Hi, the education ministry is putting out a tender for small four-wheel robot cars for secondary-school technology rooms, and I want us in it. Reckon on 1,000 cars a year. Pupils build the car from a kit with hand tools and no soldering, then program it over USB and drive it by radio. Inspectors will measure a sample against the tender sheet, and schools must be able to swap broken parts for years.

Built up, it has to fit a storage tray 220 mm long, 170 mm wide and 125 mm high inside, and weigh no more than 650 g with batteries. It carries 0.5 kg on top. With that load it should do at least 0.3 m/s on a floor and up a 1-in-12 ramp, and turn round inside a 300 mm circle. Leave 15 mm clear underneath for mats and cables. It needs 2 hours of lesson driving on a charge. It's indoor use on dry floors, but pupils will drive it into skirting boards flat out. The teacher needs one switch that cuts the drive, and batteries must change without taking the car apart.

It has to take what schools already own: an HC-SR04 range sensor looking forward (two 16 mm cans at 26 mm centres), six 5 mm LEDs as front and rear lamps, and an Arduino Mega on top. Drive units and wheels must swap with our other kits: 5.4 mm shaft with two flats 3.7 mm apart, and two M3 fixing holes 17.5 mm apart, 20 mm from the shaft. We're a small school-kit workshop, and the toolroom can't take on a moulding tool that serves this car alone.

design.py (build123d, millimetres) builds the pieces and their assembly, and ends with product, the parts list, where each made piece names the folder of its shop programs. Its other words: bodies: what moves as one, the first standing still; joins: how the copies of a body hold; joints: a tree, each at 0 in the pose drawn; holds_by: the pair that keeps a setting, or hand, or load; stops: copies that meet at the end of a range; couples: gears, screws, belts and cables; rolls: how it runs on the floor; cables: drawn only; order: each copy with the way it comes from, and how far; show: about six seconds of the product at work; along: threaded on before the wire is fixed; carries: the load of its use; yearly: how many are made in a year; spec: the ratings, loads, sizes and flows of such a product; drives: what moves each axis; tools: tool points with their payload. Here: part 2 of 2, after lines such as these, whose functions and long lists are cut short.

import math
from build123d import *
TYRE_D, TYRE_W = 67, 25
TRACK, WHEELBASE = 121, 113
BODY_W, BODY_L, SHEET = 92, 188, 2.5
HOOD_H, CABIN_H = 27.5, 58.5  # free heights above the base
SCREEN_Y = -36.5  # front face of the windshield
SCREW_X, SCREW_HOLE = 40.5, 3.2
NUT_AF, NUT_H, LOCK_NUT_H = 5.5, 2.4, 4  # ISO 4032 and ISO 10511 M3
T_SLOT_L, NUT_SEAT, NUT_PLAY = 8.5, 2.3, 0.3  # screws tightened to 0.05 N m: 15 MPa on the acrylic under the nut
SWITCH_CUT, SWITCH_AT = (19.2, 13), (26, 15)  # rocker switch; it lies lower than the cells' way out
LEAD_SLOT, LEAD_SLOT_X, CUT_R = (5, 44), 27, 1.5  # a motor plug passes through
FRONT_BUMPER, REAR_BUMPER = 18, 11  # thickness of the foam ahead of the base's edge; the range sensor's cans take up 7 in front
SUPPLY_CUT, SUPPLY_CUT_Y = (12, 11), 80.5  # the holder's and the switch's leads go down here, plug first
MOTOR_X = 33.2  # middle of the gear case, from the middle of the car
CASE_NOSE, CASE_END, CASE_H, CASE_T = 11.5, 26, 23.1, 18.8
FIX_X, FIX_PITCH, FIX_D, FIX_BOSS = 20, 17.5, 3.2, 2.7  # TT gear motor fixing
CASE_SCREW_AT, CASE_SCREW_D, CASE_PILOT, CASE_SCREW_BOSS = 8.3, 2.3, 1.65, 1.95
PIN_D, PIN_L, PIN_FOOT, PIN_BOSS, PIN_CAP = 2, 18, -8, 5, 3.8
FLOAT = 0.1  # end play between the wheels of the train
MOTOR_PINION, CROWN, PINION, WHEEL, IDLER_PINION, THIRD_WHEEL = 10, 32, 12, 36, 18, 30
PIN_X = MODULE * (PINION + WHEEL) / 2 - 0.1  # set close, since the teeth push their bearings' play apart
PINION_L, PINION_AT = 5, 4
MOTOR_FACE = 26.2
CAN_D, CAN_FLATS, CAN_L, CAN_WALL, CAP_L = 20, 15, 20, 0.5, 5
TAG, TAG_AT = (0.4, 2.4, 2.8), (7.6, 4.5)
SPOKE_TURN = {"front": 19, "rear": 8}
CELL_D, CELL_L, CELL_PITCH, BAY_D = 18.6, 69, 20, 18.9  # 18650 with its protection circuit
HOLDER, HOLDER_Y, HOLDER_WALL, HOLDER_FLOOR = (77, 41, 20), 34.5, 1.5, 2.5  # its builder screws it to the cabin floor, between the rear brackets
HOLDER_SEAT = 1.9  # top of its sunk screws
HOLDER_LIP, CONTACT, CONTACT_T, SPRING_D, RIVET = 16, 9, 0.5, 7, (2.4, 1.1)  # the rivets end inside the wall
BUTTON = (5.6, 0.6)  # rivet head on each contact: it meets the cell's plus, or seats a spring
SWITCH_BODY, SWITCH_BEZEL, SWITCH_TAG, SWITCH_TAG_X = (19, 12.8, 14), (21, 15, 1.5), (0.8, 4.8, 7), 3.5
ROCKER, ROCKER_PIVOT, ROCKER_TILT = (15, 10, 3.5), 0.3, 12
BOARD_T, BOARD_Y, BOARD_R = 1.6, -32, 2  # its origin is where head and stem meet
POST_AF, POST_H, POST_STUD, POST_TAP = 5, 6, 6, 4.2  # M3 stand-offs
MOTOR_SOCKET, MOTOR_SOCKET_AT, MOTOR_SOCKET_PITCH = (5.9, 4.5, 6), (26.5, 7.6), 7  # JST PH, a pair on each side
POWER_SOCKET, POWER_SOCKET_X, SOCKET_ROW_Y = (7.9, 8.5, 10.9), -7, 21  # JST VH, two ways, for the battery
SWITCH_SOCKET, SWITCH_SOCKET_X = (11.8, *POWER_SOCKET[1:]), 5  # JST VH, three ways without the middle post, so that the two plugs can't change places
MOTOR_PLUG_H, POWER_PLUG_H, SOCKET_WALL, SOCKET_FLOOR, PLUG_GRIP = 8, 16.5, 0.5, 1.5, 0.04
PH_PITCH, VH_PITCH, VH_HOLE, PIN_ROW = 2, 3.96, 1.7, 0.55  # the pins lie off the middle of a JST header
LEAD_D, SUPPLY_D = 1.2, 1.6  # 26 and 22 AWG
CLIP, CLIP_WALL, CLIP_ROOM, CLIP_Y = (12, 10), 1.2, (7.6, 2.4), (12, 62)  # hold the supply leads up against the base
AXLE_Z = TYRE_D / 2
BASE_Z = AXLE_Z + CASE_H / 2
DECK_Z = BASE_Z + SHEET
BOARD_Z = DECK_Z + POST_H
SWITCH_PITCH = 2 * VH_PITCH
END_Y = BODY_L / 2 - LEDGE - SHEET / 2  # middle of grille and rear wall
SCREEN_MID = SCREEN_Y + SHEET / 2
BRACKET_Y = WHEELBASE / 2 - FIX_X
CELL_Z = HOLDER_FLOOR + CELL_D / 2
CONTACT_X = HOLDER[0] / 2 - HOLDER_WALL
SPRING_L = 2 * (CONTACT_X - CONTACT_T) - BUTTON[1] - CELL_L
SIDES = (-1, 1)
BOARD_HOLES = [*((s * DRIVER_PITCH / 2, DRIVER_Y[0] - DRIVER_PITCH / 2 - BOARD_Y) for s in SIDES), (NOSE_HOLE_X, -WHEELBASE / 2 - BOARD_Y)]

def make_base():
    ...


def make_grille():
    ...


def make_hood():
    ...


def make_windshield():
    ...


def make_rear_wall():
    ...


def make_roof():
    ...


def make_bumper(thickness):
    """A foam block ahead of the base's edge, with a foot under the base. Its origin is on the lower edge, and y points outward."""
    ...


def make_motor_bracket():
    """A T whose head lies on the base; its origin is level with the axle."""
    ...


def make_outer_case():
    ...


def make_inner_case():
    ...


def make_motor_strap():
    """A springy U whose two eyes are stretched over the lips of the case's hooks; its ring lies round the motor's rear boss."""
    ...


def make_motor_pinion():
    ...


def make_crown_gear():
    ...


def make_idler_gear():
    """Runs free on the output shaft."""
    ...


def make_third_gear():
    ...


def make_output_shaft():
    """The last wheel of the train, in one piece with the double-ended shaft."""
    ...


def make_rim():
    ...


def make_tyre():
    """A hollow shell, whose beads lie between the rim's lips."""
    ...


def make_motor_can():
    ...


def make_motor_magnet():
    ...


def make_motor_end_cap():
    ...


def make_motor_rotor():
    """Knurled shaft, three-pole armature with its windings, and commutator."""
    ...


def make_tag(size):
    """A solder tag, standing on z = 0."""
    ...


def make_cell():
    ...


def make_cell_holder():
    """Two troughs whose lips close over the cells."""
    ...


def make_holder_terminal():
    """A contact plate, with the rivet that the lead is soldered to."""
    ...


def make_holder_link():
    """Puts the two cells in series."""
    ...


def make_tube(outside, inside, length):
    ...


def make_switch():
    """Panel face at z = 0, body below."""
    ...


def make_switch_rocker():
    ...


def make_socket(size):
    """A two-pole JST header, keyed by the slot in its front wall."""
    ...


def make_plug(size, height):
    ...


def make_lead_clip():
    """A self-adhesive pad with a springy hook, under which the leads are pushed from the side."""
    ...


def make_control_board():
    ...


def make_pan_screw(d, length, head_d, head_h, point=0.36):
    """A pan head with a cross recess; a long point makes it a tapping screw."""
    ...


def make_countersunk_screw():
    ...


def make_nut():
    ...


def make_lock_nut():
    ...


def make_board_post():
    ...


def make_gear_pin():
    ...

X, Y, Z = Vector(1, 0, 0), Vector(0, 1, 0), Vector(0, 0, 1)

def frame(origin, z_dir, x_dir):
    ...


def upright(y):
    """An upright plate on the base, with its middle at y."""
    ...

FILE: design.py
class Drive:
    """One corner of the car. Turns are about the outward axle, for one turn of the wheel."""

    THIRD = -WHEEL / PINION
    IDLER = -THIRD * THIRD_WHEEL / IDLER_PINION
    CROWN_GEAR = -IDLER * WHEEL / PINION
    ROTOR = -CROWN_GEAR * CROWN / MOTOR_PINION

    def __init__(self, number, end, side):
        self.n, self.end, self.name = number, end, f"{end} {side}"
        self.sx, self.sy = (1 if side == "left" else -1), (1 if end == "rear" else -1)
        self.out, self.back = X * self.sx, Y * -self.sy
        self.case = frame((self.sx * MOTOR_X, self.sy * WHEELBASE / 2, AXLE_Z), self.out, self.back)
        self.motor = self.case * frame((MOTOR_FACE, 0, 0), -X, Y)
        self.turn = self.sx * (SPOKE_TURN[end] + 90 * (1 + self.sy))

    def gear(self, x, ratio):
        return self.case * Location((x, 0, 0), (0, 0, self.turn * ratio))

    def rotor(self):
        return self.motor * Rot(0, 0, self.turn * self.ROTOR)

    def tag(self, pole):
        """The motor's marked plus tag (1) or its minus tag (-1). Plus is the upper one at front left and rear right, and the lower one at the other two corners."""
        return self.motor * frame((pole * TAG_AT[0], TAG_AT[1], -CAN_L - CAP_L), -Z, Y)

    def socket(self):
        x, y = MOTOR_SOCKET_AT
        return frame((self.sx * x, BOARD_Y + y + self.sy * MOTOR_SOCKET_PITCH / 2, BOARD_Z + BOARD_T), Z, Y * self.sy)

    def pin(self, pole):
        """The socket's pin for the red lead to that plus tag (1: pin 1), or for the black lead (-1: pin 2)."""
        return (self.socket() * Pos(pole * PH_PITCH / 2, -PIN_ROW)).position

    def fixing(self, s, z):
        return self.case * Pos(FIX_X, s * FIX_PITCH / 2, z)


DRIVES = [Drive(1, "front", "left"), Drive(2, "front", "right"), Drive(3, "rear", "right"), Drive(4, "rear", "left")]
HOOD_TOP, ROOF_TOP = DECK_Z + HOOD_H + SHEET, DECK_Z + CABIN_H + SHEET
# Each body joint: where the head bears, the way the screw comes from, and the way through the slotted plate.
T_JOINTS = [frame((s * SCREW_X, y, z), way, through) for y, z, way, through in (
    (-END_Y, BASE_Z, -Z, Y), (END_Y, BASE_Z, -Z, Y), (SCREEN_Y + SHEET, HOOD_TOP - SHEET / 2, Y, Z),
    (-END_Y, HOOD_TOP, Z, Y), (SCREEN_MID, ROOF_TOP, Z, Y), (END_Y, ROOF_TOP, Z, Y)) for s in SIDES]
HOLDER_AT = frame((0, HOLDER_Y, DECK_Z), Z, Y)
SWITCH_PLACE = frame((SWITCH_AT[0], END_Y + SHEET / 2, DECK_Z + SWITCH_AT[1]), Y, X)  # the rocker faces rearward, clear of the tyres
POWER_PORT, SWITCH_PORT = (frame((x, BOARD_Y + SOCKET_ROW_Y, BOARD_Z), -Z, X) for x in (POWER_SOCKET_X, SWITCH_SOCKET_X))
CLIPS = [frame((0, y, BASE_Z), -Z, X) for y in CLIP_Y]
BOARD_POSTS = [Pos(x, y + BOARD_Y, DECK_Z) for x, y in BOARD_HOLES]
CELLS = [HOLDER_AT * frame((-s * (CONTACT_X - CONTACT_T - SPRING_L), -s * CELL_PITCH / 2, CELL_Z), X * s, Y) for s in (1, -1)]  # the left one's plus is at the rear

if __name__ == "__main__":
    bracket, outer_case, inner_case, strap = make_motor_bracket(), make_outer_case(), make_inner_case(), make_motor_strap()
    pinion, crown, idler, third, output = make_motor_pinion(), make_crown_gear(), make_idler_gear(), make_third_gear(), make_output_shaft()
    can, magnet, end_cap, rotor, motor_tag = make_motor_can(), make_motor_magnet(), make_motor_end_cap(), make_motor_rotor(), make_tag(TAG)
    rim, tyre, pin, nut, lock_nut, cell = make_rim(), make_tyre(), make_gear_pin(), make_nut(), make_lock_nut(), make_cell()
    body_screw, board_screw, motor_screw = (make_pan_screw(3, length, 5.6, 2.4) for length in (10, 6, 30))
    case_screw, holder_screw = make_pan_screw(2.2, 16, 4.2, 1.8, point=1.76), make_countersunk_screw()
    post, spring, terminal, switch_tag = make_board_post(), make_tube(SPRING_D, BUTTON[0], SPRING_L), make_holder_terminal(), make_tag(SWITCH_TAG)
    motor_socket, motor_plug, clip = make_socket(MOTOR_SOCKET), make_plug(MOTOR_SOCKET, MOTOR_PLUG_H), make_lead_clip()
    assembly = Compound(children=[
        Pos(0, 0, BASE_Z) * make_base(),  # Base-1
        upright(-END_Y) * make_grille(),  # Grille-1
        upright(SCREEN_MID) * make_windshield(),  # Windshield-1
        upright(END_Y) * make_rear_wall(),  # Rear wall-1
        Pos(0, 0, HOOD_TOP - SHEET) * make_hood(),  # Hood-1
        Pos(0, 0, ROOF_TOP - SHEET) * make_roof(),  # Roof-1
        frame((0, -BODY_L / 2, BASE_Z), Z, -X) * make_bumper(FRONT_BUMPER),  # Front bumper-1
        Pos(0, BODY_L / 2, BASE_Z) * make_bumper(REAR_BUMPER),  # Rear bumper-1
        *[place * body_screw for place in T_JOINTS],  # Body screw
        *[place * Pos(0, 0, -SHEET - NUT_SEAT - NUT_H) * nut for place in T_JOINTS],  # Body nut
        *[frame((d.sx * MOTOR_X + s * d.sx * (CASE_T + SHEET) / 2 - SHEET / 2, d.sy * BRACKET_Y, AXLE_Z), X, Y) * bracket for d in DRIVES for s in SIDES],  # Motor bracket
        *[d.fixing(s, CASE_T / 2 + SHEET) * motor_screw for d in DRIVES for s in SIDES],  # Motor screw
        *[d.fixing(s, -CASE_T / 2 - SHEET) * Rot(180, 0, 0) * lock_nut for d in DRIVES for s in SIDES],  # Motor nut
        *[d.case * outer_case for d in DRIVES],  # Outer case
        *[d.case * Rot(180, 0, 0) * inner_case for d in DRIVES],  # Inner case
        *[d.case * frame((-CASE_SCREW_AT, s * CASE_SCREW_AT, -CASE_T / 2), -Z, X) * case_screw for d in DRIVES for s in SIDES],  # Case screw
        *[d.case * strap for d in DRIVES],  # Motor strap
        *[d.case * Pos(PIN_X, 0, PIN_FOOT) * pin for d in DRIVES],  # Gear pin
        *[d.motor * can for d in DRIVES],  # Motor can
        *[d.motor * Rot(0, 0, angle) * magnet for d in DRIVES for angle in (0, 180)],  # Motor magnet
        *[d.motor * end_cap for d in DRIVES],  # Motor end cap
        *[d.tag(s) * motor_tag for d in DRIVES for s in SIDES],  # Motor tag
        *[d.rotor() * rotor for d in DRIVES],  # Motor rotor
        *[d.rotor() * Pos(0, 0, PINION_AT) * pinion for d in DRIVES],  # Motor pinion
        *[d.gear(PIN_X, d.CROWN_GEAR) * crown for d in DRIVES],  # Crown gear
        *[d.gear(0, d.IDLER) * idler for d in DRIVES],  # Idler gear
        *[d.gear(PIN_X, d.THIRD) * third for d in DRIVES],  # Third gear
        *[d.gear(0, 1) * output for d in DRIVES],  # Output shaft
        *[d.gear(0, 1) * Pos(0, 0, TRACK / 2 - MOTOR_X) * rim for d in DRIVES],  # Rim
        *[frame((d.sx * TRACK / 2, d.sy * WHEELBASE / 2, AXLE_Z), X, Y) * tyre for d in DRIVES],  # Tyre
        HOLDER_AT * make_cell_holder(),  # Cell holder-1
        *[HOLDER_AT * frame((CONTACT_X, -s * CELL_PITCH / 2, CELL_Z), X, Y) * terminal for s in (1, -1)],  # Holder terminal
        HOLDER_AT * frame((-CONTACT_X, 0, CELL_Z), X, Z) * make_holder_link(),  # Holder link-1
        *[place * Pos(0, 0, -SPRING_L) * spring for place in CELLS],  # Holder spring
        *[place * cell for place in CELLS],  # Cell
        *[HOLDER_AT * Pos(0, s * CELL_PITCH / 2, HOLDER_SEAT) * holder_screw for s in SIDES],  # Holder screw
        *[HOLDER_AT * Pos(0, s * CELL_PITCH / 2, -SHEET - NUT_H) * nut for s in SIDES],  # Holder nut
        SWITCH_PLACE * make_switch(),  # Switch-1
        SWITCH_PLACE * Location((0, 0, ROCKER_PIVOT), (0, ROCKER_TILT, 0)) * make_switch_rocker(),  # Switch rocker-1
        *[SWITCH_PLACE * frame((s * SWITCH_TAG_X, 0, -SWITCH_BODY[2]), -Z, X) * switch_tag for s in SIDES],  # Switch tag
        Pos(0, BOARD_Y, BOARD_Z) * make_control_board(),  # Control board-1
        *[place * post for place in BOARD_POSTS],  # Board post
        *[place * frame((0, 0, -SHEET), -Z, X) * board_screw for place in BOARD_POSTS],  # Board screw
        *[place * Pos(0, 0, POST_H + BOARD_T) * nut for place in BOARD_POSTS],  # Board nut
        *[d.socket() * motor_socket for d in DRIVES],  # Motor socket
        *[d.socket() * motor_plug for d in DRIVES],  # Motor plug
        POWER_PORT * make_socket(POWER_SOCKET),  # Power socket-1
        POWER_PORT * make_plug(POWER_SOCKET, POWER_PLUG_H),  # Power plug-1
        SWITCH_PORT * make_socket(SWITCH_SOCKET),  # Switch socket-1
        SWITCH_PORT * make_plug(SWITCH_SOCKET, POWER_PLUG_H),  # Switch plug-1
        *[place * clip for place in CLIPS],  # Lead clip
    ])


# ================================================================ product
def copies(name, *numbers):
    return [f"{name}-{n}" for n in numbers]


def both(name, d):
    """The two copies of a piece that each drive has."""
    return copies(name, 2 * d.n - 1, 2 * d.n)


def put(names, way=None, travel=20):
    return {"put": names} if way is None else {"put": names, "from": way, "travel": travel}


def made(name, material, finish, **more):
    return {name: {"folder": name.lower().replace(" ", "_"), "material": material, "finish": finish, **more}}


def bought(name, unit, material, finish, grams, **more):
    return {name: {"bought": unit, "material": material, "finish": finish, "grams": grams, **more}}


def drive_joints(d):
    axle, pin_axis = d.case.position, (d.case * Pos(PIN_X, 0, 0)).position
    return [{"name": f"{d.name} {part}", "type": "hinge", "on": "chassis", "moves": f"{d.name} {part}", "at": at, "axis": axis}
            for part, at, axis in (("wheel", axle, X), ("third gear", pin_axis, X), ("idler", axle, X), ("crown", pin_axis, X), ("rotor", d.motor.position, d.back * -d.sx))]


def drive_couples(d):
    return [{"follows": f"{d.name} {follows}", "drive": f"{d.name} {drive}", "ratio": ratio, "between": [f"{a}-{d.n}", f"{b}-{d.n}"]} for follows, drive, ratio, a, b in (
        ("third gear", "wheel", d.THIRD, "Third gear", "Output shaft"), ("idler", "third gear", d.IDLER / d.THIRD, "Idler gear", "Third gear"),
        ("crown", "idler", d.CROWN_GEAR / d.IDLER, "Crown gear", "Idler gear"), ("rotor", "crown", d.ROTOR / d.CROWN_GEAR, "Motor pinion", "Crown gear"))]


def gear_motor_steps(d):
    def own(name):
        return copies(name, d.n)

    motor = own("Motor can") + own("Motor end cap") + own("Motor rotor") + both("Motor magnet", d) + both("Motor tag", d)
    return [
        {"group": f"{d.name} motor", "steps": [put(motor), put(own("Motor pinion"), -d.back)]},
        {"group": f"{d.name} gear motor", "steps": [
            put(own("Inner case")), put(own("Gear pin"), d.out), put(own("Crown gear"), d.out, 25), put([f"@{d.name} motor"], d.out, 25), put(own("Idler gear"), d.out),
            put(own("Third gear"), d.out), put(own("Output shaft"), d.out, 35), put(own("Outer case"), d.out, 25), put(both("Case screw", d), -d.out), put(own("Motor strap"), d.back, 30)]},
        put(both("Motor bracket", d), Z, 35), put([f"@{d.name} gear motor"], -Z, 30), put(both("Motor screw", d), d.out, 35), put(both("Motor nut", d), -d.out, 8),
    ]


def wheel_steps(d):
    return [{"group": f"{d.name} wheel", "steps": [put(copies("Rim", d.n)), put(copies("Tyre", d.n), d.out, 30)]}, put([f"@{d.name} wheel"], d.out)]


def cable(d, colour, *way):
    return {"d": d, "finish": f"{colour} rubber", "through": [["chassis", Vector(point), Vector(heading)] for point, heading in way]}


def motor_leads(d):
    """Red from pin 1 to the motor's own plus tag, black from pin 2 to its minus tag: over the board's rear edge, and down through the base's slot."""
    leads = []
    for colour, pole in (("red", 1), ("black", -1)):
        start, tag = d.pin(pole) + Z * MOTOR_PLUG_H, (d.tag(pole) * Pos(0, 0, TAG[2])).position
        upper = tag.Z > AXLE_Z
        x, y = d.sx * (LEAD_SLOT_X + (1 if upper else -1)), (tag.Y if upper else d.sy * LEAD_D)
        crest, end = start.Z + 6 + d.sy * 1.5, tag - d.out * TAG[0] / 2
        leads.append(cable(LEAD_D, colour, (start, Z), ((x, start.Y + 5, crest), Y), ((x, y - 6, crest), Y), ((x, y, crest - 6), -Z), ((x, y, DECK_Z), -Z), (end, -Z)))
    return leads


def supply_leads():
    """The holder and the switch each come with two leads and a plug; these run forward under the base, through the clips, to the board."""
    z = BASE_Z - CLIP_WALL - CLIP_ROOM[1] / 2

    def lane(k):
        return k * (SUPPLY_D + FLOAT)

    def to_plug(k, port, span):
        x, pin = lane(k), (port * Pos(span / 2, 0, POWER_PLUG_H)).position
        clipped = [((x, y + way * CLIP[1] / 2, z), -Y) for y in CLIP_Y[::-1] for way in (1, -1)]
        return (*clipped, (pin + Vector(0, 6, -6), -Y), (pin, Z))

    def from_holder(k, s):
        rivet = (HOLDER_AT * Pos(CONTACT_X + RIVET[1], -s * CELL_PITCH / 2, CELL_Z)).position
        return (rivet, Y), (rivet + Y * HOLDER_WALL, Y), ((lane(k), SUPPLY_CUT_Y + 2, DECK_Z + 3), -Z), ((lane(k), SUPPLY_CUT_Y - 4, z), -Y)

    def from_switch(k, s):
        tag = (SWITCH_PLACE * Pos(s * SWITCH_TAG_X, SWITCH_TAG[1] / 2, -SWITCH_BODY[2] - SWITCH_TAG[2] / 2)).position
        y = SUPPLY_CUT_Y - 1 + s
        return (tag, -Z), ((lane(k) + 7, y, DECK_Z + 4), -X), ((lane(k), y, DECK_Z), -Z), ((lane(k), SUPPLY_CUT_Y - 6, z), -Y)

    return [
        cable(SUPPLY_D, "black", *from_holder(-1.5, -1), *to_plug(-1.5, POWER_PORT, -VH_PITCH)), cable(SUPPLY_D, "red", *from_holder(-0.5, 1), *to_plug(-0.5, POWER_PORT, VH_PITCH)),
        cable(SUPPLY_D, "red", *from_switch(0.5, 1), *to_plug(0.5, SWITCH_PORT, -SWITCH_PITCH)), cable(SUPPLY_D, "red", *from_switch(1.5, -1), *to_plug(1.5, SWITCH_PORT, SWITCH_PITCH)),
    ]


ORANGE, YELLOW, WHITE = "#f4621f plastic", "#e8d010 plastic", "white plastic"
MOTOR = "brushed DC motor, size 130, 6 V, 9600 rpm, 1.3 A stalled, knurled shaft, suppressed by a ring varistor"
CELL_UNIT = "protected 18650 lithium cell, 3.7 V 2.6 Ah, cuts off at 2.5 V and 8 A"
HOLDER_UNIT = "two-place 18650 holder, in series, 77 x 41 x 20"
SWITCH_UNIT = "rocker switch, on-off, 10 A at 12 V DC, for a 19.2 x 13 opening"
RPM = 9600 / Drive.ROTOR

product = {
    "name": "Four-wheel acrylic robot car chassis",
    "yearly": 1000,
    "pieces": {
        **{k: v for name in ("Base", "Grille", "Windshield", "Rear wall", "Hood", "Roof", "Motor bracket") for k, v in made(name, "acrylic", ORANGE).items()},
        **made("Outer case", "ABS", YELLOW), **made("Inner case", "ABS", YELLOW), **made("Rim", "ABS", YELLOW),
        **made("Motor strap", "PP", "#dfe3dc plastic", flexible=True), **made("Tyre", "TPE", "black rubber"),
        **made("Motor pinion", "acetal (POM)", WHITE), **made("Crown gear", "PA6", WHITE), **made("Idler gear", "acetal (POM)", WHITE),
        **made("Third gear", "PA6", WHITE), **made("Output shaft", "acetal (POM)", WHITE),
        **made("Control board", "FR4", "green plastic"),
        **bought("Front bumper", "closed-cell PE foam, 45 kg/m3, self-adhesive, cut to the front bumper's shape", "PE foam", "black rubber", 1),
        **bought("Rear bumper", "closed-cell PE foam, 45 kg/m3, self-adhesive, cut to the rear bumper's shape", "PE foam", "black rubber", 0.7),
        **bought("Motor can", MOTOR, "steel", "zinc steel", 5.5), **bought("Motor magnet", MOTOR, "ferrite", "dark grey paint", 2),
        **bought("Motor end cap", MOTOR, "PA6", "black plastic", 1.3), **bought("Motor tag", MOTOR, "brass", "brass", 0.02), **bought("Motor rotor", MOTOR, "steel", "copper", 6.5),
        **bought("Cell holder", HOLDER_UNIT, "PP", "black plastic", 15), **bought("Holder terminal", HOLDER_UNIT, "steel", "nickel", 0.3),
        **bought("Holder link", HOLDER_UNIT, "steel", "nickel", 1), **bought("Holder spring", HOLDER_UNIT, "spring steel", "nickel", 0.3),
        **bought("Switch", SWITCH_UNIT, "PA6", "black plastic", 4), **bought("Switch rocker", SWITCH_UNIT, "PA6", "red plastic", 0.8), **bought("Switch tag", SWITCH_UNIT, "brass", "brass", 0.2),
        **bought("Motor socket", "JST B2B-PH-K socket, 2 A", "PA6", WHITE, 0.15), **bought("Motor plug", "JST PHR-2 plug, 2 A", "PA6", WHITE, 0.15),
        **bought("Power socket", "JST B2P-VH socket, 10 A", "PA6", WHITE, 0.6), **bought("Power plug", "JST VHR-2N plug, 10 A", "PA6", WHITE, 0.8),
        **bought("Switch socket", "JST B2P3-VH socket, 10 A", "PA6", WHITE, 0.8), **bought("Switch plug", "JST VHR-3N plug, 10 A, middle way empty", "PA6", WHITE, 1.1),
        **bought("Board post", "hexagon stand-off M3 x 6, male and female", "brass", "brass", 1.1, threads=[
            {"male": male, "d": 3, "pitch": 0.5, "from": [0, 0, start], "to": [0, 0, end]} for male, start, end in ((False, 0, POST_TAP), (True, POST_H, POST_H + POST_STUD))]),
        **bought("Cell", CELL_UNIT, "steel", "#c8501e plastic", 47), **bought("Lead clip", "self-adhesive cable clip, 12 x 10", "PA6", WHITE, 0.3),
        "Gear pin": {"bought": "ISO2338 2x18"},
        "Case screw": {"bought": "TAPPING 2.2x16"},
        "Body screw": {"bought": "ISO7045 M3x10"}, "Board screw": {"bought": "ISO7045 M3x6"}, "Motor screw": {"bought": "ISO7045 M3x30"},
        "Holder screw": {"bought": "ISO10642 M3x8"},
        **{f"{name} nut": {"bought": "ISO4032 M3"} for name in ("Body", "Holder", "Board")},
        "Motor nut": {"bought": "ISO10511 M3"},
    },
    "bodies": {
        "chassis": ["Base-1"],
        "rocker": ["Switch rocker-1"],
        **{f"{d.name} {body}": [f"{name}-{d.n}" for name in names] for d in DRIVES for body, names in (
            ("wheel", ("Output shaft", "Rim", "Tyre")), ("third gear", ("Third gear",)), ("idler", ("Idler gear",)), ("crown", ("Crown gear",)), ("rotor", ("Motor rotor", "Motor pinion")))},
    },
    # The pinion is held by the shaft's knurl, and the rim by its flats and crush ribs. The tyre is stretched over the rim's lips and grips
    # its seat. The motor plugs have a friction lock and the power and switch plugs a latch; all leads are crimped in plugs and soldered at tags before assembly
    "joins": [
        *[[f"{a}-{d.n}", f"{b}-{d.n}", how] for d in DRIVES for a, b, how in (
            ("Motor pinion", "Motor rotor", "press"), ("Rim", "Output shaft", "press"), ("Tyre", "Rim", "snap"),
            ("Motor strap", "Outer case", "snap"), ("Motor strap", "Inner case", "snap"), ("Motor plug", "Motor socket", "press"))],
        *[[socket, "Control board-1", "solder"] for socket in copies("Motor socket", 1, 2, 3, 4) + ["Power socket-1", "Switch socket-1"]],
        ["Power plug-1", "Power socket-1", "press"], ["Switch plug-1", "Switch socket-1", "press"],
        *[join for n in (1, 2) for join in ([f"Cell-{n}", "Cell holder-1", "snap"], [f"Lead clip-{n}", "Base-1", "glue"])],
        ["Switch-1", "Rear wall-1", "snap"],
        ["Front bumper-1", "Base-1", "glue"], ["Rear bumper-1", "Base-1", "glue"],
    ],
    "joints": [
        *[joint for d in DRIVES for joint in drive_joints(d)],
        {"name": "power switch", "type": "hinge", "on": "chassis", "moves": "rocker", "at": (SWITCH_PLACE * Pos(0, 0, ROCKER_PIVOT)).position, "axis": Z,
         "range": [0, 2 * ROCKER_TILT], "holds_by": ["Switch rocker-1", "Switch-1"]},  # by a spring past centre inside it
    ],
    "stops": [{"joint": "power switch", "at": at, "between": ["Switch rocker-1", "Switch-1"]} for at in (0, 2 * ROCKER_TILT)],
    "couples": [couple for d in DRIVES for couple in drive_couples(d)],
    # The gear motor's figures at 6 V: peak is its stall torque, and speed is without load. As on every skid-steered car with these motors, turns on the spot are
    # short-time duty: with the full load they take 0.05 N m, for a few seconds at a time.
    "drives": [{"joint": f"{d.name} wheel", "by": [f"Motor can-{d.n}", f"Motor rotor-{d.n}"], "rated": 0.025, "peak": 0.08, "speed": 6 * RPM} for d in DRIVES],
    "rolls": {"along": -Y, "wheels": [[f"{d.name} wheel", f"Tyre-{d.n}"] for d in DRIVES]},
    "tools": [{"on": "Roof-1", "at": [0, (SCREEN_MID + END_Y) / 2, ROOF_TOP], "payload_kg": 0.5}],
    "carries": [{"on": ["Roof-1"], "newtons": 5}],
    # Rails: VM, 7.4 V (8.4 V full), copper for 6.5 A: two protected cells, battery plug, fuse, switch plug, rocker switch (the stop: it cuts the drives), polarity guard; black lead back.
    #        +5V, 0.5 A in all: a step-down converter on VM, for +3V3 and the sensor, lamp and host sockets.
    #        +3V3, 0.35 A at most: a regulator on +5V or the USB socket, for the ESP32-C3 controller with its radio. USB alone can't turn a motor.
    # Motors: the two of a side share a MOSFET bridge; each has its own plug, two leads and a resettable fuse (holds 0.6 A, trips at 1.2 A), which cuts it off when it
    #         stays stalled at 1.3 to 1.7 A. Pin 1 of each socket goes by the red lead to that motor's own plus tag, so the two wheels of a side turn the same way.
    #         For ahead, pin 1 is plus on the left and minus on the right. The program pulses the motors down to 6 V, and ramps their speed over 0.5 s.
    # Inputs: the USB-C socket and the boot and reset buttons lie at the cabin's open right side, and the host socket (5 V, serial line, two pins for encoders or I2C)
    #         at its left. The range sensor and the six lamps, which the builder adds, have keyed sockets behind the grille: JST PH for the sensor and the wider XH for the lamps,
    #         so that their plugs can't change places. There are no brakes or fans.
    "cables": [*supply_leads(), *[lead for d in DRIVES for lead in motor_leads(d)]],
    "order": [
        put(["Base-1"]),
        *[step for d in DRIVES for step in gear_motor_steps(d)],
        put(["Cell holder-1", "Holder link-1", *copies("Holder terminal", 1, 2), *copies("Holder spring", 1, 2)], Z),
        put(copies("Holder screw", 1, 2), Z, 30), put(copies("Holder nut", 1, 2), -Z), put(copies("Lead clip", 1, 2), -Z),
        {"group": "board", "steps": [
            put(["Control board-1"]), put(copies("Motor socket", 1, 2, 3, 4), Z), put(["Power socket-1", "Switch socket-1"], -Z), put(copies("Board post", 1, 2, 3), -Z), put(copies("Board nut", 1, 2, 3), Z)]},
        put(["@board"], Z), put(copies("Board screw", 1, 2, 3), -Z, 30),
        put(copies("Motor plug", 1, 2, 3, 4), Z), put(["Power plug-1"], -Z),
        put(["Grille-1"], Z), put(copies("Body nut", 1, 2), -Y), put(copies("Body screw", 1, 2), -Z),
        put(["Rear wall-1"], Z), put(copies("Body nut", 3, 4), Y), put(copies("Body screw", 3, 4), -Z),
        put(["Switch-1", "Switch rocker-1", *copies("Switch tag", 1, 2)], Y, 30), put(["Switch plug-1"], -Z),
        {"group": "bonnet", "steps": [put(["Windshield-1"]), put(["Hood-1"], -Y), put(copies("Body nut", 5, 6), Z), put(copies("Body screw", 5, 6), Y)]},
        put(["@bonnet"], Z, 30), put(copies("Body nut", 7, 8), -Y), put(copies("Body screw", 7, 8), Z),
        put(["Roof-1"], Z), put(copies("Body nut", 9, 10), -Y), put(copies("Body nut", 11, 12), Y), put(copies("Body screw", 9, 10, 11, 12), Z),
        put(["Front bumper-1"], -Y), put(["Rear bumper-1"], Y),
        *[step for d in DRIVES for step in wheel_steps(d)],
        *[{"put": [f"Cell-{n}"], "path": [[0, 0, 22], [s * BODY_W / 2, 0, 0]]} for n, s in ((1, 1), (2, -1))],  # through the open sides, over the rear tyres
    ],
    "show": [
        {"move": {"power switch": 2 * ROCKER_TILT}, "seconds": 0.4},
        {"move": {"roll": 260}, "seconds": 1.8},
        {"move": {"roll": -130}, "seconds": 2.2},
        {"move": {"roll": 0}, "seconds": 1.2},
        {"move": {"power switch": 0}, "seconds": 0.4},
    ],
    "spec": {"grams": 550, "volts": 7.4, "watts": 8, "run_hours": 2, "size": [None, TRACK + TYRE_W, None]},
}
